We supply machines to small joinery workshops that have single-phase power and no room for a panel saw.
They ask for one floor-standing table saw with a sliding carriage for crosscuts and a fence for ripping.

1. Volume is 1,500 a year. Works cost is at most £450 complete.
2. It takes the blades our customers stock: 200 mm across, 30 mm bore, 2.8 mm kerf, to be run at 3,500 to 4,600 rpm.
3. It cuts 50 mm deep upright and 40 mm at 45 degrees. Height and angle are set by hand with the motor off, and the angle stops positively at 0 and 45.
4. It rips to 610 mm, half a 1,220 mm sheet.
5. The carriage crosscuts boards 250 mm wide, and narrower ones at up to 45 degrees. It returns to square without measuring.
6. The carriage carries 150 N anywhere on its top, and the main table 500 N. The step between them is at most 1 mm.
7. Customers' jigs run in T-slots 15 mm wide, 19 mm at the foot and 9 mm deep. The main table needs two.
8. Dust is drawn off above and below the table, through one 100 mm extractor hose.
9. It runs from a 240 V, 13 A socket (BS 1363) that also feeds a 1.2 kW extractor. It must not restart by itself after a power cut.
10. The top lines up with 850 mm benches, on floors uneven by 10 mm.
11. Mass is at most 80 kg, so that two people can place it.
12. It is used indoors, in dust and without heating, and must meet EN 1870-19.

The designer's answer:

## What the cuts and the socket allow

The socket gives 240 × 13 = 3,120 W at a power factor of 1, and the extractor leaves 1,920 W. At an assumed 70% efficiency a 1,100 W motor draws about 1,570 W. A 1,500 W motor would draw 2,140 W, so I take 1,100 W. At 2,850 rpm that is 3.7 Nm.

The other load cases are 150 N on the carriage's outer corner, 500 N on the table's edge, and a motor of about 10 kg hanging from a unit that tilts.

## Why the motor cannot sit on the blade's shaft

A 50 mm cut with a 200 mm blade puts the arbor 50 mm below the table's top. The motor is 145 mm across, so its 72.5 mm radius would run into the table. It therefore hangs below and drives by belt. Pulleys of 80 and 56 mm pitch diameter give 2,850 × 80 / 56 = 4,070 rpm. The small pulley is also the blade's hub and turns on two 6202 bearings.

Motor and arbor share one 10 mm steel plate that swings about a pivot, so the belt's length does not change with height. A vertical slide would also work, but it needs machined ways that must be kept free of dust. The plate swings 6.8 degrees up and 20.6 down, which takes the blade from 1 mm below the table to 60 mm above it. A left-hand M12 screw moves it in 22 turns.

## Tilting through one narrow slot

Tilting the table would tip the carriage and the panel on it, so the blade tilts. The axis is two short trunnions under the table, 10 mm below its top. With the axis in the blade's plane, a blade 60 mm high would cut 70/√2 − 10 = 39.5 mm at 45 degrees, just short. With the axis 12 mm to the left it cuts 82/√2 − 10 = 48 mm. The cut line then moves only 5 mm at the table's surface. A 12 mm slot serves every angle, with 1.6 mm beside the teeth upright and 2 mm at 45 degrees.

The cradle is welded from laser-cut plate and a 60 × 30 × 3 mm tube. A cast cradle would need a pattern and more machining, which the cost aim does not favour. Once tilted, the motor's weight twists the spine. The closed tube has a torsion constant of about 169,000 mm⁴; slit open it would have 1,500. The pivots are reamed after welding.

A second left-hand M12 screw drives the tilt, and its nut meets a collar at each end. A lever clamps the cradle to the faceplate.

## Keeping the kerf open and the blade covered

The riving knife is 2 mm spring steel, between the blade's 1.8 mm body and its 2.8 mm kerf. It stands 5 mm behind the teeth. A carrier and link form a parallelogram with the motor plate, so the knife rises with the blade and stays upright. Four set screws bring it into line. The guard pivots on the knife.

One hose leads from the guard and one from a hood round the blade. Both join the 100 mm outlet at the rear.

## A carriage that wants to tip

The carriage overhangs its rail to the left. With 150 N on its outer edge, 190 mm outside the outer rollers and with 180 mm between roller lines, the inner rollers lift with 150 × 190 / 180 = 158 N. Rollers on top of a rail would come off. These run in V-grooves in the rail's sides and hold both ways. Eccentric nuts take up their play.

Two 30 × 30 × 2.5 mm tubes carry the rail from under the table. With the carriage at its rear stop, the load on its corner puts about 250 N on the rear arm, 406 mm out from its pad. That is 100 Nm, or about 46 MPa in the tube, before the carriage's own weight. Slotted brackets set the carriage 0.6 mm above the table.

The crosscut fence swings about the clamp's post. A push-up pin stops it square, and an eccentric bush trims that stop.

## Cast tops and a folded cabinet

The main table and the carriage's top are cast, as they must be flat, hold T-slots and take loads. Both are aluminium and weigh about 9 kg together; in iron they would weigh about 24 kg. The main table has a 7 mm skin with ribs. A cast top over the full metre would add about 6 kg in skin alone. Two folded 1.5 mm sheet extensions weigh about 5 kg and cost less.

The main table is weakest between the blade's opening and the right T-slot. If that band alone bore 500 N over the 456 mm between the end ribs, it would take 57 Nm. With 12,100 mm⁴ and 9 mm to its lower edge, that is 42 MPa and a sag of 1.2 mm. On the carriage, 150 N at 190 mm from the outer rollers gives 28.5 Nm. One rim alone, 8 × 21.5 mm above the rail, would take it at 46 MPa. The alloy yields at about 80 MPa even without heat treatment, so these ribs are enough.

The cabinet is folded sheet. With 500 N on the table's front edge, about 1 kN stands on the front base panel: 1.7 MPa, against about 11 MPa for buckling.

The rip fence locks on the front rail only, through a cam that passes 5 degrees over centre. A rear lock would add a linkage along the fence.

## Making 1,500 a year

- **Tables:** sand cast in aluminium, milled and drilled.
- **Cabinet, covers and extensions:** laser-cut, folded and powder coated. Corners stay open and bend radii are kept alike.
- **Cradle, motor bracket and arms:** sawn or laser-cut, then welded.
- **Rails and fences:** extruded, sawn and anodised. The rear rail and the crosscut fence share one profile, which saves a die.
- **Arbor, hub, rollers and screws:** turned. Bearing seats are cut in one chucking.
- **Guard, outlet, caps and handwheels:** injection moulded, with draft and even walls.
- **Bought:** motor, no-volt switch with brake, belt, sealed bearings, blade, hoses, knobs, feet and fasteners.

Zinc, paint, blackening or oil protects the steel in an unheated shop.

## Order of assembly

The spindle, motor and belt go on the bracket, and the bracket into the cradle. Blade, knife and hood follow. The whole unit is hung under the table and the blade aligned with a T-slot. Base and body are bolted up, and the table is set on them. The tilt shaft is screwed in from the right. Faceplate, switch, outlet, covers and handwheels come next, then rails, extensions and rip fence. The carriage, inserts, guard and mitre gauge come last.

## Check against the brief

1. Cost: not costed. The sheet cabinet and extensions, welded cradle and shared profile serve it. It must be costed before release, with the aluminium tops and the brake.
2. Blade speed: met, 4,070 rpm.
3. Depth: met, 60 mm upright and 48 mm at 45 degrees, with collars at both ends.
4. Ripping: met, about 700 mm with the fence's block wholly on the rail.
5. Crosscut: met. There is 297 mm between fence and raised blade with the carriage drawn forward, and the fence swings 45 degrees and comes back to square against its pin.
6. Loads: the arms, cabinet and cast tops hold by the sums above; sag under load and the castings are to be tested. The step is 0.6 mm unloaded. Under load it is not shown: 150 N on the carriage's outer edge tips its inner edge up, and the give of arms, brackets and rail must be worked out against the 0.4 mm left.
7. T-slots: met, two of 15/19 × 9 mm.
8. Extraction: the connection is met; capture is to be tested.
9. Supply: running load is open. Motor and extractor take 1,570 + 1,200 = 2,770 W, which keeps within 13 A only at a joint power factor above 2,770 / 3,120 = 0.89. Their rated currents must be added up before release, and a smaller motor chosen if they pass 13 A; starting is to be tested. The no-volt switch prevents a restart.
10. Height: met at 850 mm. The feet screw 5 mm in and 20 mm out.
11. Mass: not yet certain. The estimate is 76 kg, with only 4 kg in hand, so the pieces' masses must be totalled from the drawings first. Iron tops would add 24 − 9 = 15 kg and make it 91 kg, 11 kg over. The first saw is to be weighed.
12. EN 1870-19: to be tested. Unbraked, the run-down may exceed 10 s, and the left cover leaves no room for a mechanical brake. The switch therefore has an electronic one, at extra cost. Blade and rotor together come to an estimated 0.007 kgm² at the motor's shaft, so a stop in 10 s takes 0.007 × 298 / 10 = 0.2 Nm, little beside the motor's 3.7 Nm; the time is to be measured. Braking works to undo the right-hand blade bolt, so two pins key the outer blade flange to the hub. The knife carrier is 6 mm plate. In 4 mm its bent mount may give an estimated 3.4 mm under 500 N at the knife's tip, which would leave under 2 mm to the blade. In 6 mm it gives 3.4 × (4/6)³ = 1.0 mm, which leaves 4 mm. Against dust the bearings are sealed, but the motor and switch have no enclosure class yet; their orders must name one.

Trade-offs I accept, the last one only if the test house does:

- The full tilt takes 92 turns.
- For bevel cuts the crosscut fence is first slid back. For the widest rips the hose support is moved. To halve a full sheet, the crosscut fence and its clamp are first taken off the carriage.
- The guard's nose is lifted before the blade is lowered.
- The length stop can meet the clamp's arm, and the second fence block cocks unless it is pushed itself.
- Swung clockwise in the right slot, the mitre gauge reaches the guard, so those angles are cut from the left slot.
- Thick bosses in the cast tops may hold shrink pores, so the first castings are to be sectioned.
- The rip scale is marked only every 10 mm.
- The brake needs the mains, so in a power cut the blade runs down unbraked. The test house must say whether EN 1870-19 allows it. If not, the motor needs a spring-applied brake and the left cover more depth.

design.py (build123d, millimetres) builds the pieces and their assembly, and ends with product, the parts list, where each made piece names the folder of its shop programs. Part 1 of 3:

FILE: design.py
"""Table saw with sliding carriage and rip fence."""
from math import asin, atan2, cos, degrees, hypot, radians, sin, sqrt, tan

from build123d import *


# Cabinet
SHEET, WALL_T, PLATE_T = 1.5, 2, 4
BASE_Z, BASE_H, BODY_H = 25, 480, 310
BODY_Z = BASE_Z + BASE_H
SEAM, FACE, FLANGE, FLARE, LEAN = 195, 197, 28, 67, 3.5  # half width, half depth, flange, the sides' reach at the floor, their lean
BOLT_IN, SEAM_BOLTS, BODY_BOLTS = 15, (40, 240, 440), (-160, 160)
FOOT_X, FOOT_Y, FOOT_T, TIE, TIE_T = 242, 178, 8, 40, 6
COVER_LOW, COVER_HIGH = (211, 24), (150, 295)  # screws: x and height in the flanges, y and height in the lip
FACEPLATE_W, FACEPLATE_Z, FACEPLATE_H = 256, 618, 190
FACEPLATE_BOLTS = [(x, z) for x in (-116, 116) for z in (633, 795)]
SWITCH_X, SWITCH_Z, SWITCH_W, SWITCH_H, SWITCH_D, SWITCH_BOLTS = -162, 705, 64, 120, 64, (-45, 45)
EARTH, GLAND, PLUG, CLINCH = (-100, 560), (-150, 560), (90, 250, 0), 6.4
OUTLET_Z, OUTLET_SIDE, OUTLET_SCREWS = 330, 26, [(x, y) for x in (-52, 52) for y in (-52, 52)]

# Tables and rails
TABLE_W, TABLE_D, TABLE_H, SKIN, RIM = 400, 530, 35, 7, 8
TOP = BODY_Z + BODY_H + TABLE_H
SLOTS, SLOT_W, SLOT_FOOT, SLOT_LIP, SLOT_DEEP = (-77, 129), 15, 19, 5, 9  # T-slots 15/19
TABLE_RIBS = 60, 176
TABLE_SCREWS = [(x, s * TABLE_RIBS[1]) for x in (-180, 180) for s in (-1, 1)]
ARM_Y, ARM_SCREWS = 228, (-182, -103)
ARM_HOLES = [(s * x, y) for s in (1, -1) for x in ARM_SCREWS for y in (-ARM_Y, ARM_Y)]  # the arms fit either side
THROAT, REBATE, INSERT_T, STRIP_W, GAP = (13, 64, -88, 178), (1, 86, -100, 190), 3, 16, 12  # the blade slot is as wide as EN 1870-19 allows
STRIP_SCREWS, INSERT_SCREWS = [(7, y) for y in (-73, 55, 158)], [(79, y) for y in (-74, 164)]  # the last strip screw stands ahead of the trunnion
RAIL_X, RAIL_L, RAIL_DROP, RAIL_BOLTS, LIP = -195, 1000, 24, (-145, 10, 160), 2.2
RAIL_PORTS, CAP_T, NUT_SEAT = ((-53, -24), (-20, -34)), 2, TABLE_D / 2 - RIM - 5.5
EXTENSION_W, EXTENSION_X, EXTENSION_BOLTS = 300, (352, 654), (-110, 110)
SCALE_T, SCALE_Y, SCALE_L = 0.8, -53, 740
SUPPORT_X, PROFILE_W, PROFILE_H, PROFILE_SLOT = 757, 30, 38, 20

# Saw unit, measured from the blade's plane at the height of the tilt axis
BLADE_X, TILT_SHIFT, TILT_DROP, TILT = 26, 12, 10, 45  # with the axis left of the blade, it cuts 60 deep upright and 48 tilted, through one narrow slot
AXIS_X = BLADE_X - TILT_SHIFT
BLADE_D, BLADE_BORE, BLADE_T, KERF, TEETH, BLADE_FLANGE = 200, 30, 1.8, 2.8, 24, 45
FLANGE_PIN, FLANGE_PINS, PIN_DEEP, HUB_NOSE = 4, (-9, 9), 7, 1.4  # the pins end under the blade washer, which keeps them in
TRUNNION_D, TRUNNION_COLLAR, SADDLE_Y, SADDLE_W, SADDLE_H, SADDLE_SCREWS, SADDLE_TOP = 8, 12, 210, 16, 15, (-20, 20), 5
CRADLE_Y, SPINE_X, SPINE_TOP, SPINE_W, SPINE_H, SPINE_WALL, EAR_X = 182, -82.5, -24, 30, 60, 3, -12
SADDLE_SEATS = (36, SADDLE_Y - 11, SADDLE_Y + 11, SADDLE_TOP), (8, CRADLE_Y - 14, SADDLE_Y, 5.5), (8, SADDLE_Y - 18, SADDLE_Y - 4, 3.5)  # half width, from, to, skin left
CABLE_CLIP = Vector(SPINE_X - SPINE_W, -155, -60)
PIVOT, ARBOR, CENTRES, LINK = Vector(0, -110, -60), Vector(0, 18, -45), 148.7, Vector(0, -28, -42)
ARM = ARBOR - PIVOT
MOTOR = ARBOR - (0, 0, CENTRES)
PLATE_X, MOTOR_PLATE_T, CHEEK_X, CHEEK_T, BELT_X, MOTOR_GAP, SPRING_GAP, PIVOT_WAVE = -61.5, 10, -28.5, 5, -26, 4, 1.3, 2.6
CARRIER_X, CARRIER_T, MOTOR_X, LINK_X, LINK_T, LINK_BUSH = PLATE_X + MOTOR_PLATE_T, 6, PLATE_X - MOTOR_GAP, -44.5, 3, 8  # the carrier is thick enough to keep the knife off the blade
MOTOR_D, MOTOR_L, MOTOR_PCD, MOTOR_SPIGOT, MOTOR_SHAFT, KEY = 145, 170, 100, 80, 19, 6  # a short saw motor with the flange and shaft of IEC 80 B14
MOTOR_BOLTS = [(MOTOR_PCD / sqrt(8) * a, MOTOR_PCD / sqrt(8) * b) for a in (-1, 1) for b in (-1, 1)]
SEAT_6000, SEAT_6202, ROLLER_SEAT = 12.995, 17.495, 12.988  # radii of the bearing seats, M7; P7 in the rollers, where the fit alone holds the carriage against lifting
HUB_PITCH, PULLEY_PITCH, BEARING_X, PULLEY_X = 56, 80, -37, -19  # 2850 rpm becomes 4070
BELT_W, BELT_H, BELT_TOP, BELT_FLANK, BELT_GROOVE, BELT_SLACK, BELT_TAKE_UP = 9.7, 8, 2, 17, 11, 8, 15  # XPZ belt, in grooves SPZ of ISO 4183
PITCH = 1.75  # both lead screws are M12 left-hand: clockwise raises the blade and brings it upright
SCREW, FORK, RAISE, LOWER, SWIVEL_D, COLLAR_L = Vector(-40, 0, -140), 7, 6.8, 20.6, 22, 10
TILT_Y, TILT_Z, TILT_PIN, NUT_L, LUG_X, JOURNAL_D, HOUSING_D, HOUSING_BOLTS = -162, 632, 195, 24, (-100, 134), 9, 45, (-18, 18)
LOCK_R, LOCK_ANGLE, LOCK_D, POINTER_R = 70, -38, 14, 56
KNIFE_T, KNIFE_BOLTS, BACKING_T, GUARD_PIVOT = 2, [(132, -27), (132, -2)], 8, (134, 118)
KNIFE_JACKS, JACK_GAP = [(y, z) for y in (123.5, 140.5) for z in (-33, 4)], 2  # four set screws, close beside the bolts, put the knife in line with the blade
KNIFE_R, KNIFE_LAND, KNIFE_BEVEL = BLADE_D / 2 + 5, 0.8, 10
KNIFE_SEAT = -KNIFE_T / 2 - PLATE_T - JACK_GAP
GUARD_W, HEEL_W, HEEL_RAMP, GUARD_WALL, GUARD_SPIGOT, GUARD_SCREWS = 36, 18, (-38, -10), 2.5, (-10, 39), [(-226, 44), (-70, 21)]
HOOD_W, HOOD_FRONT, HOOD_TOP, HOOD_FLOOR, HOOD_SPIGOT, HOOD_SCREWS = 34, -95, -45, -205, (140, -175), ((-108, -92), (16, -65))
WHEEL_D, WHEEL_H, WHEEL_HUB, CRANK, WHEEL_SCREW, FRONT_WHEEL, SIDE_WHEEL = 106, 38, 30, 41, 8, -215, 234

# Sliding carriage
TUBE, TUBE_WALL, ARM_X, ARM_L, PAD_H, BRACKET_BOLTS, GUIDE_BOLTS = 30, 2.5, -85, 318, 12, (-50, 50), (-30, 30)
GUIDE_X, GUIDE_Y, GUIDE_L, GUIDE_W, GUIDE_H, GUIDE_Z, GUIDE_STOPS = -322, 40, 1020, 150, 20, 816, (-452, 532)
CARRIAGE, CARRIAGE_W, CARRIAGE_D, CARRIAGE_H = Vector(-402, -176, TOP + 0.6), 400, 250, 32
ROLLERS = [(GUIDE_X - CARRIAGE.X + x, y) for x in (-90, 90) for y in (-92, 92)]
ROLLER_BOSS, NOTCH, NOTCH_L, ECCENTRIC = 28, 21.5, GUIDE_W + 6, 0.5
POST, POST_D, POST_H, POST_REACH, POST_BEND, POST_SET = Vector(41, -98, 0), 25, 104, 128, 38, 11
STOP_BUSH, STOP_D, STOP_THROW, STOP_HEAD, STOP_LIFT = Vector(-175, -88, 0), 22, 4, 9, 6  # the fence is square at the middle of the throw
CARRIAGE_SLOT, ANGLE_SCALE, FLIP_WAVE = -81, (-46, 20, 190), 2.6
BLOCK_W, BLOCK_H, THUMB_X, T_NUT = 30, 40, 18, (18, 30, 3.5, 4.5)  # the T-nut's width, length, foot and tongue
CROSSCUT_X, CROSSCUT_L, LENGTH_STOP, STOP_BODY_D, CLAMP_GAP = -233, 620, -199, 25, 47

# Mitre gauge and rip fence
MITRE_Y, MITRE_R, MITRE_FLOOR, MITRE_LEG, MITRE_H, MITRE_CORNER, MITRE_RIM, MITRE_SWING = -135, 45, 6, 142, 38, (-78, 18), 68, 45
RUNNER_Y, RUNNER_L, RUNNER_H = -80, 295, 8.5
BLOCK_X, BLOCK_L, DECK, RIP_X, RIP_L, RIP_Y = 364, 176, -4, 375, 628, -363
BLOCK_SCREWS, LENS, HAIRLINE, NOTCH_W = ((-93, -32), (-37, -10)), -52, ((0, -5), (0, 5)), 17
RIP_BOX, RIP_H, RIP_SLOT, RIP_CLEAR, RIP_TUBE_L, RIP_KNOBS, PACKING, WING = 30, 60, 20, 1.5, 300, (35, 165), 5, 32
RIP_PIVOT, RIP_SCREWS = (25, -29), [(79, -29), (79, -93)]
RIP_TUBE_X, RIP_Z, RIP_KNOB_Z = RIP_X + RIP_BOX + TUBE / 2 - BLOCK_X, DECK + PACKING + TUBE / 2, RIP_CLEAR + RIP_SLOT
CAM_ROD, CAM_T, CAM_R, CAM_THROW, CAM_NOSE, CAM_DOWN, LEAF_T, LEAF_SCREW, CAM_SCREWS = (-83.2, -23), 15, 11, 1.5, 32, 45, 0.8, -55, (-14, 14)

X, Y, Z = Vector(1, 0, 0), Vector(0, 1, 0), Vector(0, 0, 1)
UP = (Align.CENTER, Align.CENTER, Align.MIN)
CUT = Mode.SUBTRACT


def outline(*corners):
    """A polygon; a third number rounds that corner."""
    with BuildSketch() as sketch:
        Polygon(*[c[:2] for c in corners], align=None)
        for x, y, *radius in corners:
            if radius:
                fillet(sketch.vertices().sort_by_distance((x, y, 0))[0], radius[0])
    return sketch.sketch


def bent(t, *corners, r=None):
    """The section of a sheet that lies to the left of a line; the inner radius is one thickness."""
    r, points = r or t, [Vector(c) for c in corners]
    lefts = [Z.cross(b - a).normalized() for a, b in zip(points, points[1:])]
    near, far = [], []
    for p, a, b in zip(points, lefts[:1] + lefts, lefts + lefts[-1:]):
        q, turn = p + (a + b) * (t / (1 + a.dot(b))), a.cross(b).Z
        radii = [(), ()] if a is b else [(r + t,), (r,)] if turn > 0 else [(r,), (r + t,)]
        near.append((p.X, p.Y, *radii[0]))
        far.append((q.X, q.Y, *radii[1]))
    return outline(*near, *far[::-1])


def at(point, way=Z, across=None):
    """A place whose z points along way."""
    return Plane(Vector(point), x_dir=across, z_dir=way).location


def swung(radius, angle):
    """A point below an axis, swung to the right."""
    return radius * sin(radians(angle)), -radius * cos(radians(angle))


def block(x0, x1, y0, y1, z0, z1, mode=Mode.ADD):
    with Locations(((x0 + x1) / 2, (y0 + y1) / 2, (z0 + z1) / 2)):
        Box(abs(x1 - x0), abs(y1 - y0), abs(z1 - z0), mode=mode)


def rect(x0, x1, y0, y1, r=0, mode=Mode.ADD):
    with Locations(((x0 + x1) / 2, (y0 + y1) / 2)):
        size = abs(x1 - x0), abs(y1 - y0)
        RectangleRounded(*size, r, mode=mode) if r else Rectangle(*size, mode=mode)


def discs(d, *points, mode=CUT):
    with Locations(*points):
        Circle(d / 2, mode=mode)


def arc_slot(radius, start, end, width, mode=CUT):
    """A slot below the origin, between two angles of swing."""
    with BuildLine() as line:
        CenterArc((0, 0), radius, start - 90, end - start)
    SlotArc(line.wire(), width, mode=mode)


def rods(d, length, way, *points, mode=Mode.ADD):
    with Locations(*[at(p, way) for p in points]):
        Cylinder(d / 2, length, align=UP, mode=mode)


def holes(d, depth, way, *points):
    rods(d, depth, way, *points, mode=CUT)


def cored(d, depth, *points):
    """Holes in a moulding; d is their size at the top."""
    with Locations(*points):
        Cone(d / 2 + depth / 90, d / 2, depth, align=UP, mode=CUT)


def countersunk(m, depth, way, *points):
    """Clearance holes for ISO 10642 screws."""
    with Locations(*[at(p, -way) for p in points]):
        CounterSinkHole(0.55 * m, 1.12 * m, depth, 90)


def tray(width, length, depth):
    """A sheet on z = 0 with four flanges turned up."""
    with BuildPart() as part:
        for plane, a, b in ((Plane.XZ, width / 2, length / 2), (Plane.YZ, length / 2, width / 2)):
            with BuildSketch(plane):
                add(bent(SHEET, (-a, depth), (-a, 0), (a, 0), (a, depth)))
            extrude(amount=b - 3 * SHEET, both=True)
    return part.part


def flat(t, sketch, plane=Plane.XY):
    with BuildPart() as part:
        with BuildSketch(plane):
            add(sketch)
        extrude(amount=t)
    return part.part


def turned(*profile):
    """A round piece about z, from its radii and heights."""
    with BuildPart() as part:
        with BuildSketch(Plane.XZ):
            add(outline(*profile))
        revolve(axis=Axis.Z)
    return part.part


def ring(bore, outside, height):
    with BuildPart() as part:
        Cylinder(outside / 2, height, align=UP)
        if bore:
            Hole(bore / 2)
    return part.part


# Cabinet

def reach(z):
    return FLARE - z * tan(radians(LEAN))


def leaning_side(inner, z0, z1):
    """The leaning sheet of a side with its front and rear flange."""
    out, lean = FACE + SHEET, radians(LEAN)
    with BuildPart() as side:
        with BuildSketch(Plane((FLARE, 0, 0), x_dir=(cos(lean), 0, sin(lean)), z_dir=(-sin(lean), 0, cos(lean)))):
            add(bent(SHEET, (-80, -out), (0, -out), (0, out), (-80, out)))
        extrude(amount=TOP, both=True)
        block(inner, 80, -out - 1, out + 1, z0, z1, Mode.INTERSECT)
    return side.part


def make_side_panel():
    with BuildPart() as panel:
        add(leaning_side(5, 0, BASE_H))
        with BuildSketch():
            add(bent(SHEET, (0, FLANGE - FACE), (0, -FACE - SHEET), (10, -FACE - SHEET)))
            mirror(about=Plane.XZ)
        extrude(amount=BASE_H)
        holes(6.6, SHEET, X, *[(0, s * (FACE - BOLT_IN), z) for s in (-1, 1) for z in SEAM_BOLTS])
    return panel.part


def make_foot_bar():
    with BuildPart() as bar:
        with BuildSketch():
            rect(-24, SEAM + reach(FOOT_T) - SHEET - FOOT_X - 0.05, -FACE + 0.05, FACE - 0.05, 2)
            discs(8, (0, -FOOT_Y), (0, FOOT_Y))
        extrude(amount=FOOT_T)
    return bar.part


def make_front_panel():
    with BuildPart() as panel:
        add(Pos(0, 0, BASE_H / 2 + 1.5) * Rot(-90, 0, 0) * tray(2 * SEAM, BASE_H - 3, FLANGE))
        holes(6.6, 2 * SEAM, X, *[(-SEAM, BOLT_IN, z) for z in SEAM_BOLTS])
        holes(6.6, SHEET, -Z, *[(x, BOLT_IN, BASE_H) for x in BODY_BOLTS])
    return panel.part


def make_rear_panel():
    with BuildPart() as panel:
        add(make_front_panel())
        holes(66, SHEET, Y, (0, 0, OUTLET_Z - BASE_Z))
        holes(3.3, SHEET, Y, *[(x, 0, OUTLET_Z - BASE_Z + z) for x, z in OUTLET_SCREWS])
    return panel.part


def body_wall():
    with BuildPart() as wall:
        with BuildSketch(Plane.YZ):
            add(bent(WALL_T, (0, BODY_H), (0, 0), (FLANGE, 0)))
        extrude(amount=SEAM - 6, both=True)
        with BuildSketch(Plane.XY.offset(46)):
            add(bent(WALL_T, (-SEAM, 24), (-SEAM, 0), (SEAM, 0), (SEAM, 24)))
        extrude(amount=BODY_H - TIE - 50)
        with BuildSketch(Plane.XZ):
            rect(-COVER_LOW[0] - 11, COVER_LOW[0] + 11, 10, 40, 3)  # ears for the covers
            rect(-SEAM, SEAM, BODY_H - TIE, BODY_H)
        extrude(amount=-WALL_T)
        holes(6.6, WALL_T, Z, *[(x, BOLT_IN, 0) for x in BODY_BOLTS])
        holes(CLINCH, WALL_T, Y, *[(s * COVER_LOW[0], 0, COVER_LOW[1]) for s in (-1, 1)])
    return wall.part


def make_front_wall():
    with BuildPart() as wall:
        add(body_wall())
        with BuildSketch(Plane.XZ):
            rect(-70, 106, 170, BODY_H + 20, 8)  # opening behind the faceplate
        extrude(amount=-WALL_T, mode=CUT)
        holes(CLINCH, WALL_T, Y, *[(x, 0, z - BODY_Z) for x, z in FACEPLATE_BOLTS])
        holes(5.5, WALL_T, Y, *[(SWITCH_X, 0, SWITCH_Z + z - BODY_Z) for z in SWITCH_BOLTS])
        holes(31, WALL_T, Y, (SWITCH_X, 0, SWITCH_Z - BODY_Z))
        holes(HOUSING_D + 1, WALL_T, -X, (SEAM, FACE + TILT_Y, TILT_Z - BODY_Z))  # lets the tilt shaft's housing past the flange
    return wall.part


def make_rear_wall():
    with BuildPart() as wall:
        add(body_wall())
        for d, (x, z) in ((16.4, GLAND), (5.5, EARTH)):
            holes(d, WALL_T, Y, (-x, 0, z - BODY_Z))
    return wall.part


def make_body_tie():  # stock angle
    with BuildPart() as tie:
        with BuildSketch(Plane.XZ):
            add(outline((0, 0), (-TIE, 0), (-TIE, -TIE_T), (-TIE_T, -TIE_T), (-TIE_T, -TIE), (0, -TIE)))
        extrude(amount=FACE - WALL_T, both=True)
        holes(6, TIE_T, -Z, *[(x - SEAM, y, 0) for x, y in TABLE_SCREWS if x > 0])
        holes(5, TIE_T, -X, *[(0, s * COVER_HIGH[0], COVER_HIGH[1] - BODY_H) for s in (-1, 1)])
    return tie.part


def make_left_cover():
    shoulder = BASE_H + 262
    with BuildPart() as cover:
        add(leaning_side(0, BASE_H + 0.5, shoulder - 6))
        with BuildSketch(Plane.XZ):
            add(bent(SHEET, (reach(shoulder - 30), shoulder - 30), (reach(shoulder), shoulder), (SHEET, shoulder + 20), (SHEET, BASE_H + BODY_H - 3)))
        extrude(amount=FACE - 2 * SHEET, both=True)
        holes(5.5, 3 * FACE, Y, (COVER_LOW[0] - SEAM, -FACE - SHEET, BASE_H + COVER_LOW[1]))
        holes(5.5, SHEET, X, *[(0, s * COVER_HIGH[0], BASE_H + COVER_HIGH[1]) for s in (-1, 1)])
    return cover.part


def make_right_cover():
    with BuildPart() as cover:
        add(make_left_cover())
        holes(15, 10, Vector(cos(radians(LEAN)), 0, sin(radians(LEAN))), (reach(TILT_Z - BASE_Z) - 5, TILT_Y, TILT_Z - BASE_Z))
    return cover.part


def faceplate_ticks():
    return [(swung(LOCK_R + 6, a - TILT / 2), swung(LOCK_R + (16 if a % 15 == 0 else 12), a - TILT / 2)) for a in range(0, TILT + 1, 5)]


def engrave(ticks, z, width=0.3):
    with BuildSketch(Plane.XY.offset(z)) as marks:
        for a, b in ticks:
            SlotCenterPoint((Vector(a) + Vector(b)) / 2, b, width)
    extrude(marks.sketch, -0.3, mode=CUT)


def make_faceplate():
    axis, screw = TOP - TILT_DROP, SCREW + TILT_SHIFT * X
    start = degrees(atan2(screw.X, -screw.Z))
    with BuildPart() as plate:
        with BuildSketch():
            rect(-FACEPLATE_W / 2 - AXIS_X, FACEPLATE_W / 2 - AXIS_X, FACEPLATE_Z - axis, FACEPLATE_Z + FACEPLATE_H - axis, 4)
            discs(5.5, *[(x - AXIS_X, z - axis) for x, z in FACEPLATE_BOLTS])
            arc_slot(screw.length, start, start + TILT + 1, 16)
            arc_slot(LOCK_R, LOCK_ANGLE, TILT / 2 + 4, 8)
        extrude(amount=WALL_T)
        engrave(faceplate_ticks(), WALL_T)
    return plate.part


# Tables and rails

def t_slot(m=6):
    """Slot for the head of an ISO 4017 bolt; its mouth lies at the origin and it goes down."""
    with BuildSketch() as slot:
        rect(-m / 2 - 0.3, m / 2 + 0.3, -LIP, 0)
        rect(-HEX[m][0] / 2 - 0.3, HEX[m][0] / 2 + 0.3, -LIP - HEX[m][1] - 1.5, -LIP)
    return slot.sketch


def table_slot(x):
    with BuildSketch(Plane.XZ) as slot:
        rect(x - SLOT_W / 2, x + SLOT_W / 2, -SLOT_DEEP, 0)
        rect(x - SLOT_FOOT / 2, x + SLOT_FOOT / 2, -SLOT_DEEP, -SLOT_LIP)
    extrude(slot.sketch, TABLE_D, both=True, mode=CUT)


def cast_tray(width, depth, height, ribs, bosses):
    """Skin, rim, ribs (x0, x1, y0, y1, depth) and bosses (d, depth, points) of a cast table, with their draft."""
    with BuildPart() as casting:
        block(-width / 2, width / 2, -depth / 2, depth / 2, -height, 0)
        with BuildSketch(Plane.XY.offset(-height)):
            RectangleRounded(width - 2 * RIM, depth - 2 * RIM, 8)
        extrude(amount=height - SKIN, taper=2, mode=CUT)
        for *size, deep in ribs:
            with BuildSketch(Plane.XY.offset(-deep)):
                rect(*size)
            extrude(amount=deep - 1, taper=-2)
        for d, deep, points in bosses:
            with Locations(*[(x, y, -deep) for x, y in points]):
                Cone(d / 2, d / 2 + deep / 25, deep - 1, align=UP)
        fillet(casting.edges().filter_by_position(Axis.Z, -SKIN - 0.01, 0.01 - SKIN).filter_by(Plane.XY), 2)
    return casting.part

def table_casting():  # ribs and bosses
    w, d = TABLE_W / 2 - 2, TABLE_D / 2 - 2
    ribs = [(x - 15, x + 15, -d, d, 16) for x in SLOTS] + [(-w, w, y - 3, y + 3, 28) for y in (-ARM_Y, ARM_Y)]
    ribs += [(*span, s * y - 3, s * y + 3, 28) for span in ((-w, SLOTS[0]), (SLOTS[1], w)) for y in TABLE_RIBS for s in (-1, 1)]
    ribs += [(x - 14, x + 14, y - 10, y + 10, TABLE_H) for x, y in TABLE_SCREWS + ARM_HOLES]
    return cast_tray(TABLE_W, TABLE_D, TABLE_H, ribs, [(11, 12, STRIP_SCREWS + INSERT_SCREWS)])


def make_table():
    with BuildPart() as table:
        add(table_casting())
        for x in SLOTS:
            table_slot(x)
        for size, deep in ((REBATE, INSERT_T), (THROAT, 13)):
            with BuildSketch():
                rect(*size, 6)
            extrude(amount=-deep, mode=CUT)
        for x, y0, y1, skin in SADDLE_SEATS:  # seats of the pivot supports, room for the trunnions and their collars
            with BuildSketch(Plane.XY.offset(-skin)):
                rect(AXIS_X - x, AXIS_X + x, y0, y1, 5)
                mirror(about=Plane.XZ)
            extrude(amount=-9, mode=CUT)
        with BuildSketch(Plane.XY.offset(-TABLE_H)):  # seats of the rail nuts
            with Locations(*[(x, s * NUT_SEAT) for x in RAIL_BOLTS for s in (-1, 1)]):
                SlotOverall(26, 12)
        extrude(amount=TABLE_H - 17, mode=CUT)
        countersunk(6, TABLE_H, -Z, *[(x, y, 0) for x, y in TABLE_SCREWS + ARM_HOLES + SADDLE_HOLES])
        holes(4, 12, -Z, *[(x, y, 0) for x, y in STRIP_SCREWS + INSERT_SCREWS])
        for s in (-1, 1):
            holes(6.6, RIM, -s * Y, *[(x, s * TABLE_D / 2, -RAIL_DROP) for x in RAIL_BOLTS])
    return table.part

def throat_plate(x0, x1, screws):
    with BuildPart() as plate:
        with BuildSketch():
            rect(REBATE[0] + 0.2, REBATE[1] - 0.2, REBATE[2] + 0.2, REBATE[3] - 0.2, 6)
            rect(x0, x1, -TABLE_D, TABLE_D, mode=Mode.INTERSECT)
        extrude(amount=-INSERT_T)
        countersunk(4, INSERT_T, -Z, *[(x, y, 0) for x, y in screws])
    return plate.part


def make_strip():
    return throat_plate(REBATE[0], REBATE[0] + STRIP_W, STRIP_SCREWS)


def make_insert():
    return throat_plate(REBATE[0] + STRIP_W + GAP, REBATE[1], INSERT_SCREWS)


def make_extension():
    with BuildPart() as extension:
        add(Rot(180, 0, 0) * tray(EXTENSION_W, TABLE_D, TABLE_H))
        holes(6.6, TABLE_D, Y, *[(x, -TABLE_D / 2, -RAIL_DROP) for x in EXTENSION_BOLTS])
    return extension.part


def front_rail_outline():
    return outline((0, -13), (-10, -13, 4), (-10, -26), (-36, -26), (-36, -19), (-33, -19), (-33, -16), (-70, -16, 2), (-70, -33), (-67, -33), (-67, -44, 2), (-36, -44), (-36, -41), (0, -41))


def make_front_rail():
    with BuildPart() as rail:
        with BuildSketch(Plane.YZ):
            add(front_rail_outline())
            add(Pos(0, -RAIL_DROP) * Rot(0, 0, -90) * t_slot(), mode=CUT)
            rect(SCALE_Y - 7, SCALE_Y + 7, -17, -15, mode=CUT)
            add(outline((-38.5, -19.5), (-67.5, -19.5), (-67.5, -30.5), (-64.5, -30.5), (-64.5, -41.5), (-38.5, -41.5)), mode=CUT)
            add(outline((-2.5, -38.5), (-2.5, -32), (-10, -32), (-10, -28.5), (-36, -28.5), (-36, -38.5)), mode=CUT)
            for (y, z), side in zip(RAIL_PORTS, (1, -1)):  # screw ports
                discs(7.4, (y, z), mode=Mode.ADD)
                rect(y - 2.5, y + 2.5, z, z + 5 * side)
                discs(3.4, (y, z))
                rect(y, y + 4, z - 1, z + 1, mode=CUT)
        extrude(amount=RAIL_L)
    return rail.part


def make_rail_cap():  # it lies within the rail's outline, so that the sliding block runs over it
    with BuildPart() as cap:
        with BuildSketch():
            add(outline((-10, -41), (-10, -26), (-36, -26), (-36, -16), (-70, -16, 2), (-70, -33), (-67, -33), (-67, -44, 2), (-36, -44), (-36, -41)))
            discs(4.5, *RAIL_PORTS)
        extrude(amount=CAP_T)
    return cap.part


def rip_ticks():
    return [((x, -5), (x, 5 if x % 50 == 0 else 1)) for x in range(10, SCALE_L, 10)]


def make_rip_scale():
    with BuildPart() as scale:
        block(0, SCALE_L, -6.5, 6.5, 0, SCALE_T)
        engrave(rip_ticks(), SCALE_T)
    return scale.part


def slotted_profile(length):
    """The extrusion of the crosscut fence and the rear rail."""
    w = PROFILE_W / 2
    with BuildPart() as bar:
        with BuildSketch(Plane.YZ):
            rect(-w, w, 0, PROFILE_H, 1)
            with Locations(Location((0, PROFILE_H), 0), Location((-w, PROFILE_SLOT), 90), Location((w, PROFILE_SLOT), -90)):
                add(t_slot(), mode=CUT)
            add(outline((2 - w, 2), (w - 2, 2), (w - 2, 12.5), (5.5, 12.5), (5.5, 28.5), (-5.5, 28.5), (-5.5, 12.5), (2 - w, 12.5)), mode=CUT)
            for s in (-1, 1):
                rect(s * 7.5, s * (w - 2), 27.5, PROFILE_H - 2, mode=CUT)
        extrude(amount=length)
    return bar.part


def make_rear_rail():
    return slotted_profile(RAIL_L)


def make_hose_support():
    with BuildPart() as wire:
        with BuildLine() as path:
            Line((0, 0, 0), (0, 0, 120))
            ThreePointArc((0, 0, 120), (0, 24, 144), (0, 48, 120))
            FilletPolyline((0, 48, 120), (0, 48, 94), (0, 10, 94), radius=12)
        with BuildSketch():
            Circle(3)
        sweep(path=path.wire())
    return wire.part


# Saw unit

SADDLE_HOLES = [(AXIS_X + x, s * SADDLE_Y) for x in SADDLE_SCREWS for s in (-1, 1)]


def make_pivot_support():  # the play of its screws sets the blade parallel to the T-slots
    with BuildPart() as support:
        block(-28, 28, -SADDLE_W / 2, SADDLE_W / 2, -SADDLE_H, 0)
        holes(TRUNNION_D, SADDLE_W, Y, (0, -SADDLE_W / 2, SADDLE_TOP - TILT_DROP))
        holes(8.5, SADDLE_H, -Z, *[(x, 0, 0) for x in SADDLE_SCREWS])
    return support.part


TRUNNION_FACE = SADDLE_Y - SADDLE_W / 2 - 0.1


def make_trunnion():  # its collar takes the thrust; z runs along the tilt axis
    r, collar, root, end = TRUNNION_D / 2 - 0.025, TRUNNION_COLLAR / 2, CRADLE_Y - 8, SADDLE_Y + 6
    return turned((0, root), (r, root), (r, TRUNNION_FACE - 4), (collar, TRUNNION_FACE - 4), (collar, TRUNNION_FACE), (r, TRUNNION_FACE), (r, end - 0.5), (r - 0.5, end), (0, end))


def make_cradle():  # a closed tube, stiff against the motor's weight at every tilt
    with BuildPart() as spine:
        with BuildSketch(Plane.XZ), Locations((SPINE_X - SPINE_W / 2, SPINE_TOP - SPINE_H / 2)):
            RectangleRounded(SPINE_W, SPINE_H, 5)
            RectangleRounded(SPINE_W - 2 * SPINE_WALL, SPINE_H - 2 * SPINE_WALL, 5 - SPINE_WALL, mode=CUT)
        extrude(amount=CRADLE_Y - PLATE_T, both=True)
        holes(10.03, SPINE_W, -X, PIVOT + SPINE_X * X)
        holes(4, SPINE_WALL, X, CABLE_CLIP)
    return spine.part


def cradle_cheek(corners, bores):
    """An end of the cradle, measured from the tilt axis; it covers the tube's end and carries a trunnion in its crown."""
    left = SPINE_X - SPINE_W + TILT_SHIFT - 4
    with BuildPart() as cheek:
        with BuildSketch(Plane.XZ):
            add(outline((left, SPINE_TOP - SPINE_H - 6, 4), (left, SPINE_TOP + 4, 4), (-25, SPINE_TOP + 4), (-6.5, -2), (6.5, -2), (10, -20), *corners))
            for d, point in ((TRUNNION_D, (0, 0)), *bores):
                discs(d, point)
        extrude(amount=PLATE_T)
    return cheek.part


def make_front_cheek():
    return cradle_cheek([(14, -26), (14, -70, 20), (0, -152, 20), (-51, -180, 4), (-88, -164, 4)],
                        [(20.2, (SCREW.X + TILT_SHIFT, SCREW.Z)), (LOCK_D + 0.2, swung(LOCK_R, LOCK_ANGLE)), (4, swung(POINTER_R, -TILT / 2))])


def make_rear_cheek():
    x, z = HOOD_SCREWS[1]
    return cradle_cheek([(38, -50, 10), (38, SPINE_TOP - SPINE_H - 6, 6)], [(4, (x + TILT_SHIFT, z))])


def make_pivot_ear():  # its flange reaches over to the cradle's tube
    front, face = PLATE_T - CRADLE_Y, EAR_X + PLATE_T
    with BuildPart() as ear:
        with BuildSketch(Plane.XZ.offset(-HOOD_FRONT)):
            add(bent(PLATE_T, (face, -85), (face, SPINE_TOP - 5), (SPINE_X, SPINE_TOP - 5)))
        extrude(amount=HOOD_FRONT - front)
        with BuildSketch(Plane.YZ.offset(EAR_X)):
            add(outline((HOOD_FRONT, -85), (HOOD_FRONT, -104, 8), (-120, -104, 8), (-130, -85)))
        extrude(amount=PLATE_T)
        holes(10.03, PLATE_T, X, PIVOT + EAR_X * X)
        holes(4, PLATE_T, X, (EAR_X, *HOOD_SCREWS[0]))
    return ear.part


def make_link_ear():
    with BuildPart() as ear:
        with BuildSketch(Plane.YZ):
            root = PLATE_T - CRADLE_Y - PIVOT.Y - LINK.Y
            add(outline((root, -14), (10, -10, 6), (10, 10, 6), (root, 14)))
            discs(4, (0, 0))
        extrude(amount=PLATE_T)
    return ear.part


def make_lock_boss():  # the lever draws the faceplate against its end
    return ring(6, LOCK_D, FACE - CRADLE_Y + PLATE_T)


PIN_GROOVES = SPINE_X - SPINE_W - 1.4, EAR_X + PLATE_T + 0.3


def make_pivot_pin():  # for two circlips DIN 471
    left, right = PIN_GROOVES[0] - 2, PIN_GROOVES[1] + 3.1
    return turned((0, left), (5, left), *[p for z in PIN_GROOVES for p in ((5, z), (4.8, z), (4.8, z + 1.1), (5, z + 1.1))], (5, right - 1), (4, right), (0, right))


def make_tilt_fork():
    with BuildPart() as fork:
        with BuildSketch(Plane.YZ):
            add(bent(WALL_T, (16, -222), (16, -170), (-16, -170), (-16, -222)))
        extrude(amount=20, both=True)
        with BuildSketch(Plane.XZ):
            rect(-4.1, 4.1, -230, 5 - TILT_PIN, 4.09)
        extrude(amount=16, both=True, mode=CUT)
    return fork.part


def swivel_y(angle):
    """Where the swivel nut stands when the motor bracket has turned so far."""
    return PIVOT.Y + (PIVOT.Z - SCREW.Z) * tan(radians(FORK + angle))


BUSH_Y = -CRADLE_Y - 4
BUSH_L = round(swivel_y(-LOWER) - SWIVEL_D / 2 - COLLAR_L - BUSH_Y - 0.1, 1)


def make_screw_bush():
    return ring(12, 20, BUSH_L)


def make_pointer():
    out = FACE + WALL_T + 1.5 - CRADLE_Y
    with BuildPart() as pointer:
        with BuildSketch(Plane.YZ):
            add(bent(1, (-out + 1, -LOCK_R - 3.5), (-out + 1, 2.5 - LOCK_R), (0, 2.5 - LOCK_R), (0, 6 - POINTER_R)))
        extrude(amount=4.5, both=True)
        with BuildSketch(Plane.XZ.offset(out - 2)):
            add(outline((0.5, -LOCK_R - 3.5), (4.5, -LOCK_R - 3.5), (4.5, -LOCK_R)))
            mirror(about=Plane.YZ)
        extrude(amount=2, mode=CUT)
        holes(4.5, 1, -Y, (0, 0, -POINTER_R))
    return pointer.part


def fork_outline(*others):
    """A fork below the bracket's pivot, with whatever else the plate carries."""
    with BuildSketch() as fork:
        with Locations(Rot(0, 0, FORK)):
            add(outline((-17, -95, 3), (17, -95, 3), (17, 17, 12), (-17, 17, 12)))
        add(others)
        with Locations(Rot(0, 0, FORK)):
            rect(-6.1, 6.1, -102, -72, 6.09, CUT)
        discs(20.2, (0, 0))
    return fork.sketch


def make_motor_plate():
    y, z = ARM.Y, ARM.Z - CENTRES
    with BuildPart() as plate:
        with BuildSketch(Plane.YZ):
            add(fork_outline(outline((0, 16), (y + 22, ARM.Z + 24, 20), (y + 64, z + 40, 30), (y + 64, z - 62, 30), (y - 60, z - 62, 30), (y - 75, -62, 15), (0, -55))))
            discs(12, (y, ARM.Z))
            with Locations((y, z + (BELT_SLACK - BELT_TAKE_UP) / 2)):  # slots to fit and tighten the belt
                SlotCenterToCenter(BELT_SLACK + BELT_TAKE_UP, 38, 90, mode=CUT)
                with Locations(*MOTOR_BOLTS):
                    SlotCenterToCenter(BELT_SLACK + BELT_TAKE_UP, 7.2, 90, mode=CUT)
        extrude(amount=MOTOR_PLATE_T)
    return plate.part


def make_fork_cheek():
    return flat(CHEEK_T, fork_outline(), Plane.YZ)


def make_pivot_sleeve():  # a wave washer holds it against the cradle's tube
    return ring(10.03, 20, EAR_X - SPINE_X - PIVOT_WAVE)


ARBOR_END, ARBOR_COLLAR, ARBOR_SOCKET, SOCKET_DEEP = PLATE_X - 16, CARRIER_X + CARRIER_T + SPRING_GAP, 6, 6


def make_arbor():  # for two bearings 6202 and a circlip DIN 471; the hub's circlip DIN 472 passes over its collar; z runs across the saw
    seat = BEARING_X + 22
    with BuildPart() as arbor:
        add(turned((0, ARBOR_END), (5, ARBOR_END), (6, ARBOR_END + 1), (6, CARRIER_X), (9.975, CARRIER_X), (9.975, ARBOR_COLLAR), (11.5, ARBOR_COLLAR), (11.5, BEARING_X - 2), (10, BEARING_X - 2), (10, BEARING_X),
                   (7.505, BEARING_X), (7.505, seat), (7.15, seat), (7.15, seat + 1.1), (7.5, seat + 1.1), (7.5, seat + 2.5), (7, seat + 3), (0, seat + 3)))
        hexagon(ARBOR_SOCKET, SOCKET_DEEP, CUT, ARBOR_END)  # a key holds it while its nut is tightened
        holes(ARBOR_SOCKET, SOCKET_DEEP + 2, Z, (0, 0, ARBOR_END))
    return arbor.part


def belt_groove(pitch):
    """The groove of an XPZ belt, from low z to high z."""
    top, deep = pitch / 2 + BELT_TOP, BELT_GROOVE
    side = BELT_W / 2 - deep * tan(radians(BELT_FLANK))
    return (top, BELT_X - BELT_W / 2), (top - deep, BELT_X - side), (top - deep, BELT_X + side), (top, BELT_X + BELT_W / 2)


def make_blade_hub():  # arbor pulley and inner flange in one; two pins key the outer flange to it
    rim, seat, back, face = HUB_PITCH / 2 + BELT_TOP, BEARING_X + 22, BEARING_X - 4.6, -BLADE_T / 2
    with BuildPart() as hub:
        add(turned((SEAT_6202, back), (rim, back), *belt_groove(HUB_PITCH), (rim, BELT_X + 8), (BLADE_FLANGE / 2, BELT_X + 12), (BLADE_FLANGE / 2, face),
                   (BLADE_BORE / 2 - 0.02, face), (BLADE_BORE / 2 - 0.02, HUB_NOSE), (4, HUB_NOSE),
                   (4, seat + 4), (14, seat + 4), (14, seat), (SEAT_6202, seat), (SEAT_6202, BEARING_X), (18.5, BEARING_X), (18.5, BEARING_X - 1.6), (SEAT_6202, BEARING_X - 1.6)))
        holes(FLANGE_PIN - 0.02, PIN_DEEP, -Z, *[(x, 0, HUB_NOSE) for x in FLANGE_PINS])
    return hub.part


def make_blade_flange():  # the cut tightens its right-hand bolt
    with BuildPart() as flange:
        add(turned((4.25, 1), (17, 1), (17, 0), (BLADE_FLANGE / 2, 0), (BLADE_FLANGE / 2, 2), (BLADE_FLANGE / 2 - 4, 6), (4.25, 6)))
        holes(4, 6, Z, (0, -14.5, 0), (0, 14.5, 0))  # for a pin spanner
        holes(FLANGE_PIN + 0.2, 6, Z, *[(x, 0, 0) for x in FLANGE_PINS])  # braking cannot turn it against its bolt
    return flange.part


def make_motor_pulley():
    rim, back, front = PULLEY_PITCH / 2 + BELT_TOP, MOTOR_X, PULLEY_X
    with BuildPart() as pulley:
        add(turned((MOTOR_SHAFT / 2 + 0.01, back), (17, back), (17, BELT_X - 8), (rim, BELT_X - 8), *belt_groove(PULLEY_PITCH), (rim, front), (MOTOR_SHAFT / 2 + 0.01, front)))
        block(0, 12.3, -KEY / 2, KEY / 2, back, front, CUT)  # keyway DIN 6885
    return pulley.part


def make_knife_carrier():  # keeps the knife upright; a disc spring holds it flat on the motor plate
    with BuildPart() as carrier:
        with BuildSketch(Plane.XY.offset(-40)):
            add(bent(CARRIER_T, (CARRIER_X + CARRIER_T, 0), (CARRIER_X + CARRIER_T, 104), (KNIFE_SEAT, 104), (KNIFE_SEAT, 153)))
        extrude(amount=61)
        with BuildSketch(Plane.YZ.offset(CARRIER_X)):
            add(outline((20, 21), (-22, 21, 14), (LINK.Y - 16, LINK.Z - 11, 9), (0, LINK.Z - 11, 10), (20, -40)))
        extrude(amount=CARRIER_T)
        holes(20, CARRIER_T, X, (CARRIER_X, 0, 0))
        holes(4, CARRIER_T, X, LINK + CARRIER_X * X)
        holes(8.5, CARRIER_T, -X, *[(KNIFE_SEAT, y, z) for y, z in KNIFE_BOLTS])
        holes(5, CARRIER_T, -X, *[(KNIFE_SEAT, y, z) for y, z in KNIFE_JACKS])
    return carrier.part


def make_link():
    with BuildPart() as link:
        with BuildSketch(Plane.YZ):
            SlotCenterPoint((ARM.Y / 2, ARM.Z / 2), (0, 0), 18)
            discs(LINK_BUSH + 0.1, (0, 0), (ARM.Y, ARM.Z))
        extrude(amount=LINK_T)
    return link.part


def make_riving_knife():
    y, z = GUARD_PIVOT
    with BuildPart() as knife:
        with BuildSketch(Plane.YZ):
            add(outline((40, 0), (40, 97), (y - 8, z + 7), (y + 9, z + 7, 8), (153, 40, 60), (153, -42, 4), (110, -42, 4), (103, 0)))
            Circle(KNIFE_R, mode=CUT)
            discs(6.2, GUARD_PIVOT)
            rect(KNIFE_BOLTS[0][0] - 4.2, KNIFE_BOLTS[0][0] + 4.2, -35, 10, 4.19, CUT)
        extrude(amount=KNIFE_T / 2, both=True)
        with BuildSketch():  # a bevel on each side leads the front edge into the kerf
            add(outline((KNIFE_LAND / 2, KNIFE_R), (KNIFE_T / 2, KNIFE_R), (KNIFE_T / 2, KNIFE_R + (KNIFE_T - KNIFE_LAND) / 2 / tan(radians(KNIFE_BEVEL)))))
            mirror(about=Plane.YZ)
        revolve(axis=Axis.X, mode=CUT)
    return knife.part


def make_knife_clamp():  # one lies on the set screws, the other on the knife
    with BuildPart() as clamp:
        with BuildSketch(Plane.YZ):
            rect(112, 152, -40, 11, 4)
            discs(9, *KNIFE_BOLTS)
        extrude(amount=PLATE_T)
    return clamp.part


def make_knife_backing():  # takes the knife bolts' threads
    with BuildPart() as backing:
        with BuildSketch(Plane.YZ):
            SlotCenterPoint((Vector(KNIFE_BOLTS[0]) + Vector(KNIFE_BOLTS[1])) / 2, KNIFE_BOLTS[0], 15)
            discs(8, *KNIFE_BOLTS)
        extrude(amount=BACKING_T)
    return backing.part


def guard_block(side, half, heel):
    """A side view, half as wide as the guard, that narrows at the heel so that a bevelled board passes under it."""
    with BuildPart() as body:
        extrude(side, half, Z, taper=1.5)
        with BuildSketch(Plane.XZ):
            add(outline((HEEL_RAMP[0], half), (HEEL_RAMP[1], heel), (20, heel), (20, half)))
        extrude(amount=30, both=True, mode=CUT)
    return body.part


def guard_body():
    """The outside of a guard half: the pivot at the origin, the parting on z = 0."""
    side = outline((15, -8, 11), (15, 16, 11), (-42, 20, 3), (-42, 58, 4), (-140, 66, 400), (-240, 55, 5), (-240, 30, 5), (-198, 9, 20))
    with BuildPart() as body:
        add(guard_block(side, GUARD_W / 2, HEEL_W / 2))
        fillet(body.faces().sort_by(Axis.Z)[-1].edges().filter_by(lambda e: e.center().X < HEEL_RAMP[0] - 0.01), 2)
    return body.part


def guard_hollow():
    """The inside of a guard half, open at the bottom."""
    side = outline((12.5, -25), (12.5, 13.7, 8.5), (-44.5, 17.7, 5), (-44.5, 55.7, 2), (-140, 63.5, 397), (-237.5, 52.8, 3), (-237.5, -25))
    with BuildPart() as hollow:
        add(guard_block(side, GUARD_W / 2 - GUARD_WALL, HEEL_W / 2 - GUARD_WALL))
        block(10, 16, -14, 0, 0, KNIFE_T / 2 + 0.3)  # lets the knife out at the rear
    return hollow.part


def guard_half():
    with BuildPart() as half:
        add(guard_body())
        add(guard_hollow(), mode=CUT)
        with Locations((0, 0, KNIFE_T / 2)):
            Cone(6.2, 6.4, HEEL_W / 2 - 2, align=UP)
        with Locations(*GUARD_SCREWS):
            Cone(3.8, 4.2, GUARD_W / 2 - 1, align=UP)
        cored(6.2, HEEL_W / 2, (0, 0))
    return half.part

def guard_port(length):
    return at((GUARD_SPIGOT[0] - 38, GUARD_SPIGOT[1], 0), X) * turned((0, 0), (12.3, 0), (12.3 + length / 90, length), (0, length))


def make_right_guard():
    with BuildPart() as half:
        add(guard_half())
        rods(30, 34.5, -X, (*GUARD_SPIGOT, 0))  # for a 30 hose
        with BuildSketch():
            rect(-60, -44.5, 20, 58)
        extrude(amount=-16, taper=-1.5, mode=CUT)
        add(guard_port(40), mode=CUT)
        cored(3.7, GUARD_W / 2, *GUARD_SCREWS)
    return half.part


def make_left_guard():
    with BuildPart() as half:
        add(guard_half())
        holes(30.2, 36, -X, (*GUARD_SPIGOT, 0))
        cored(2.6, GUARD_W / 2 - 2.5, *GUARD_SCREWS)
        mirror(about=Plane.XZ, mode=Mode.REPLACE)
    return half.part


HOOD_X, HOOD_REAR = EAR_X + PLATE_T, CRADLE_Y - PLATE_T


def make_hood():
    left, right = HOOD_X + SHEET, HOOD_X + HOOD_W
    with BuildPart() as hood:
        with BuildSketch(Plane.XY.offset(HOOD_TOP)):
            add(bent(SHEET, (left, HOOD_FRONT), (right, HOOD_FRONT), (right, HOOD_REAR), (left, HOOD_REAR)))
        extrude(amount=HOOD_FLOOR - HOOD_TOP + 3 * SHEET)
        with BuildSketch(Plane.XZ.offset(3 * SHEET - HOOD_REAR)):
            add(bent(SHEET, (left, HOOD_FLOOR), (right, HOOD_FLOOR), (right, HOOD_TOP)))
        extrude(amount=HOOD_REAR - HOOD_FRONT - 6 * SHEET)
        holes(4.5, SHEET, -Y, (HOOD_SCREWS[1][0], HOOD_REAR, HOOD_SCREWS[1][1]))
    return hood.part


def make_hood_plate():  # it closes the blade off from the belt, with slots for the hub and the knife carrier
    with BuildPart() as plate:
        with BuildSketch(Plane.YZ):
            add(outline((HOOD_FRONT, HOOD_FLOOR), (HOOD_REAR, HOOD_FLOOR), (HOOD_REAR, -136), (112, -136, 5), (112, -20, 5), (HOOD_FRONT, -20, 5), (HOOD_FRONT, -80), (-120, -80, 5),
                        (-120, -104, 5), (HOOD_FRONT, -110)))
            rect(ARBOR.Y - 30, ARBOR.Y + 28, -120, 20, 28, CUT)
            discs(46, HOOD_SPIGOT)
            discs(4.5, HOOD_SCREWS[0])
        extrude(amount=SHEET)
    return plate.part


def make_hood_spigot():  # for a 50 hose
    return ring(47, 50, 32)


def wheel_end(z):
    """The end of a shaft in a handwheel whose hub begins at z."""
    return (4.98, z + 25.5), (4.48, z + 26), (0, z + 26)


def make_height_screw():  # z runs forward
    end, shoulder = -round(swivel_y(RAISE) + SWIVEL_D / 2 + COLLAR_L + 2), -BUSH_Y
    journal = shoulder - BUSH_L - 0.1
    with BuildPart() as screw:
        add(turned((0, end), (5, end), (6, end + 1), (6, journal), (5.97, journal), (5.97, shoulder), (8, shoulder), (8, shoulder + 5), (4.98, shoulder + 5), *wheel_end(-FRONT_WHEEL)))
        holes(4, 12, Y, (0, -6, WHEEL_SCREW - FRONT_WHEEL))
    return screw.part

def make_swivel_nut():
    half = SCREW.X - CARRIER_X - 0.2
    with BuildPart() as nut:
        Cylinder(SWIVEL_D / 2, 2 * half)
        Cylinder(6, 2 * half + 2 * CHEEK_T + 2)
        holes(12, SWIVEL_D, X, (-SWIVEL_D / 2, 0, 0))
    return nut.part


def make_collar():
    with BuildPart() as collar:
        add(ring(12, 22, COLLAR_L))
        holes(5, 11, X, (0, 0, COLLAR_L / 2))
    return collar.part


JOURNAL_END, BEARING_END = LUG_X[0] + PLATE_T + 3, LUG_X[1] + PLATE_T + 8


def make_tilt_shaft():  # a plain journal at the left, a bearing 6000 and a circlip DIN 471 at the right
    left, right, r = LUG_X[0] - 3, BEARING_END, JOURNAL_D / 2
    with BuildPart() as shaft:
        add(turned((0, left), (r - 1, left), (r, left + 1), (r, JOURNAL_END), (6, JOURNAL_END + 1.5), (6, right - 8), (5.005, right - 8), (5.005, right), (4.8, right), (4.8, right + 1.1), (4.98, right + 1.1),
                   *wheel_end(SIDE_WHEEL)))
        holes(4, 12, Y, (0, -6, SIDE_WHEEL + WHEEL_SCREW))
    return shaft.part


NUT_PIN = TOP - TILT_DROP - TILT_PIN - TILT_Z


def make_tilt_nut():
    with BuildPart() as nut:
        block(-NUT_L / 2, NUT_L / 2, -12.5, 12.5, -11, 21)
        holes(12, NUT_L, X, (-NUT_L / 2, 0, 0))
        holes(7.98, 25, Y, (0, -12.5, NUT_PIN))
    return nut.part


def shaft_lug(bore, bolts=()):
    with BuildPart() as lug:
        with BuildSketch(Plane.YZ):
            add(outline((WALL_T - FACE - TILT_Y, -30), (18, -28, 8), (18, 28, 8), (WALL_T - FACE - TILT_Y, 30)))
            discs(bore, (0, 0))
            for z in bolts:
                discs(5.5, (0, z))
        extrude(amount=PLATE_T)
    return lug.part


def make_shaft_lug():
    return shaft_lug(JOURNAL_D + 0.1)


def make_bearing_lug():
    return shaft_lug(21, HOUSING_BOLTS)


def make_bearing_housing():  # for a bearing 6000
    with BuildPart() as housing:
        add(turned((SEAT_6000, 0), (HOUSING_D / 2, 0), (HOUSING_D / 2, 12), (10.5, 12), (10.5, 8), (SEAT_6000, 8)))
        holes(5, 12, Z, *[(x, 0, 0) for x in HOUSING_BOLTS])
    return housing.part


def handwheel_moulding():
    r, h = WHEEL_D / 2, WHEEL_H
    with BuildPart() as wheel:
        add(turned((4.85, 0), (8, 0), (8.3, 23, 1), (29, 25, 4), (33, h - 3, 1), (r - 3.4, h - 3, 1), (r - 3, 18), (r, 18), (r - 0.5, h, 5), (31, h, 4), (27, 28, 2), (8.3, 26, 1), (8, WHEEL_HUB, 1), (4.55, WHEEL_HUB)))
        with Locations((CRANK, 0, 20)):
            Cone(5.7, 6, h - 21, align=UP)
        with Locations((CRANK, 0, h - 15)):
            Cone(2.2, 2.45, 15, align=UP, mode=CUT)
    return wheel.part


def make_handwheel():
    with BuildPart() as wheel:
        add(handwheel_moulding())
        holes(10, WHEEL_HUB, Z, (0, 0, 0))
        holes(6, 15, -Z, (CRANK, 0, WHEEL_H))
        holes(4.2, 22, Y, (0, -11, WHEEL_SCREW))  # a cross screw, so that the wheel and the cover behind it come off
    return wheel.part


def outlet_bore():
    return turned((0, -35), (22.6, -35), (22.2, 3), (46.4, 3, 2), (47.2, 80), (0, 80))


def make_dust_outlet():  # for a 100 extractor hose
    with BuildPart() as outlet:
        with BuildSketch():
            RectangleRounded(124, 124, 10)
            discs(4.6, *OUTLET_SCREWS)
        extrude(amount=3)
        add(turned((0, 3), (50.6, 3), (49.4, 80), (0, 80)))
        with Locations(at((40, 0, OUTLET_SIDE), X)):
            Cone(15.4, 14.9, 45, align=UP)
        add(turned((0, 0), (25.3, 0), (24.8, -35), (0, -35)))
        add(outlet_bore(), mode=CUT)
        with Locations(at((40, 0, OUTLET_SIDE), X)):
            Cone(12, 12.5, 45, align=UP, mode=CUT)
    return outlet.part


# Sliding carriage

def square_tube(length):
    with BuildPart() as tube:
        with BuildSketch(Plane.YZ):
            RectangleRounded(TUBE, TUBE, 4)
            RectangleRounded(TUBE - 2 * TUBE_WALL, TUBE - 2 * TUBE_WALL, 4 - TUBE_WALL, mode=CUT)
        extrude(amount=length)
    return tube.part


def make_support_arm():
    with BuildPart() as arm:
        add(square_tube(ARM_L))
        holes(6.6, TUBE, Y, *[(GUIDE_X + x - ARM_X + ARM_L, -TUBE / 2, 0) for x in BRACKET_BOLTS])
    return arm.part


def make_arm_pad():
    with BuildPart() as pad:
        block(ARM_SCREWS[0] - 14, ARM_SCREWS[1] + 14, -10, 10, -PAD_H, 0)
        holes(6, PAD_H, -Z, *[(x, 0, 0) for x in ARM_SCREWS])
    return pad.part


ARM_Z, BRACKET_LEG = TOP - TABLE_H - PAD_H - TUBE / 2, 22


def make_rail_bracket():  # its slots set the rail level with the table and in line with the blade
    top = GUIDE_Z - GUIDE_H / 2 - ARM_Z
    with BuildPart() as bracket:
        with BuildSketch(Plane.YZ):
            add(bent(3, (BRACKET_LEG + 12, top), (0, top), (0, -12)))
        extrude(amount=70, both=True)
        with BuildSketch(Plane.XZ), Locations(*[(x, 0) for x in BRACKET_BOLTS]):
            SlotCenterToCenter(4, 6.6, 90)
        with BuildSketch(Plane.XY.offset(top - 3)), Locations(*[(x, BRACKET_LEG) for x in GUIDE_BOLTS]):
            SlotCenterToCenter(4, 6.6)
        extrude(amount=3, both=True, mode=CUT)
    return bracket.part


def make_guide_rail():
    w, h, slot = GUIDE_W / 2, GUIDE_H / 2, GUIDE_BOLTS[1]
    with BuildPart() as rail:
        with BuildSketch(Plane.XZ):
            add(outline((0, -h), (w, -h), (w, -7.5), (w - 6.5, -1), (w - 6.5, 1), (w, 7.5), (w, h), (0, h)))
            add(outline((slot + 7.6, 2.3 - h), (w - 3.5, 2.3 - h), (w - 9, -2), (w - 9, 2), (w - 3.7, h - 2.6), (slot + 7.6, h - 2.6)), mode=CUT)
            add(outline((1.2, 2.3 - h), (slot - 7.6, 2.3 - h), (slot - 7.6, 0), (slot + 5.2, 0), (slot + 5.2, h - 2.6), (9.2, h - 2.6), (9.2, -1.2), (1.2, -1.2)), mode=CUT)
            add(Pos(slot, -h) * Rot(0, 0, 180) * t_slot(), mode=CUT)
            with Locations(*[(x, h) for x in range(14, 70, 9)]):
                Rectangle(1.2, 0.8, mode=CUT)  # flutes
            mirror(about=Plane.YZ)
            add(Pos(0, h) * t_slot(8), mode=CUT)
        extrude(amount=GUIDE_L / 2, both=True)
    return rail.part


POST_HOLES, STOP_HOLES = [[(p.X, p.Y), (p.X, -p.Y)] for p in (POST, STOP_BUSH)]


def carriage_casting():  # ribs and bosses
    w, d = CARRIAGE_W / 2 - 2, CARRIAGE_D / 2 - 2
    ribs = [(CARRIAGE_SLOT - 15, CARRIAGE_SLOT + 15, -d, d, 16), (-w, w, -3, 3, 20), (ROLLERS[0][0] - 3, ROLLERS[0][0] + 3, -d, d, 20), (107, 113, -d, d, 20)]
    ribs += [(x - left, x + half, y - half * y / abs(y), d * y / abs(y), NOTCH) for left, half, points in ((25, 25, POST_HOLES), (23, 17, STOP_HOLES)) for x, y in points]
    return cast_tray(CARRIAGE_W, CARRIAGE_D, CARRIAGE_H, ribs, [(20, ROLLER_BOSS, ROLLERS)])
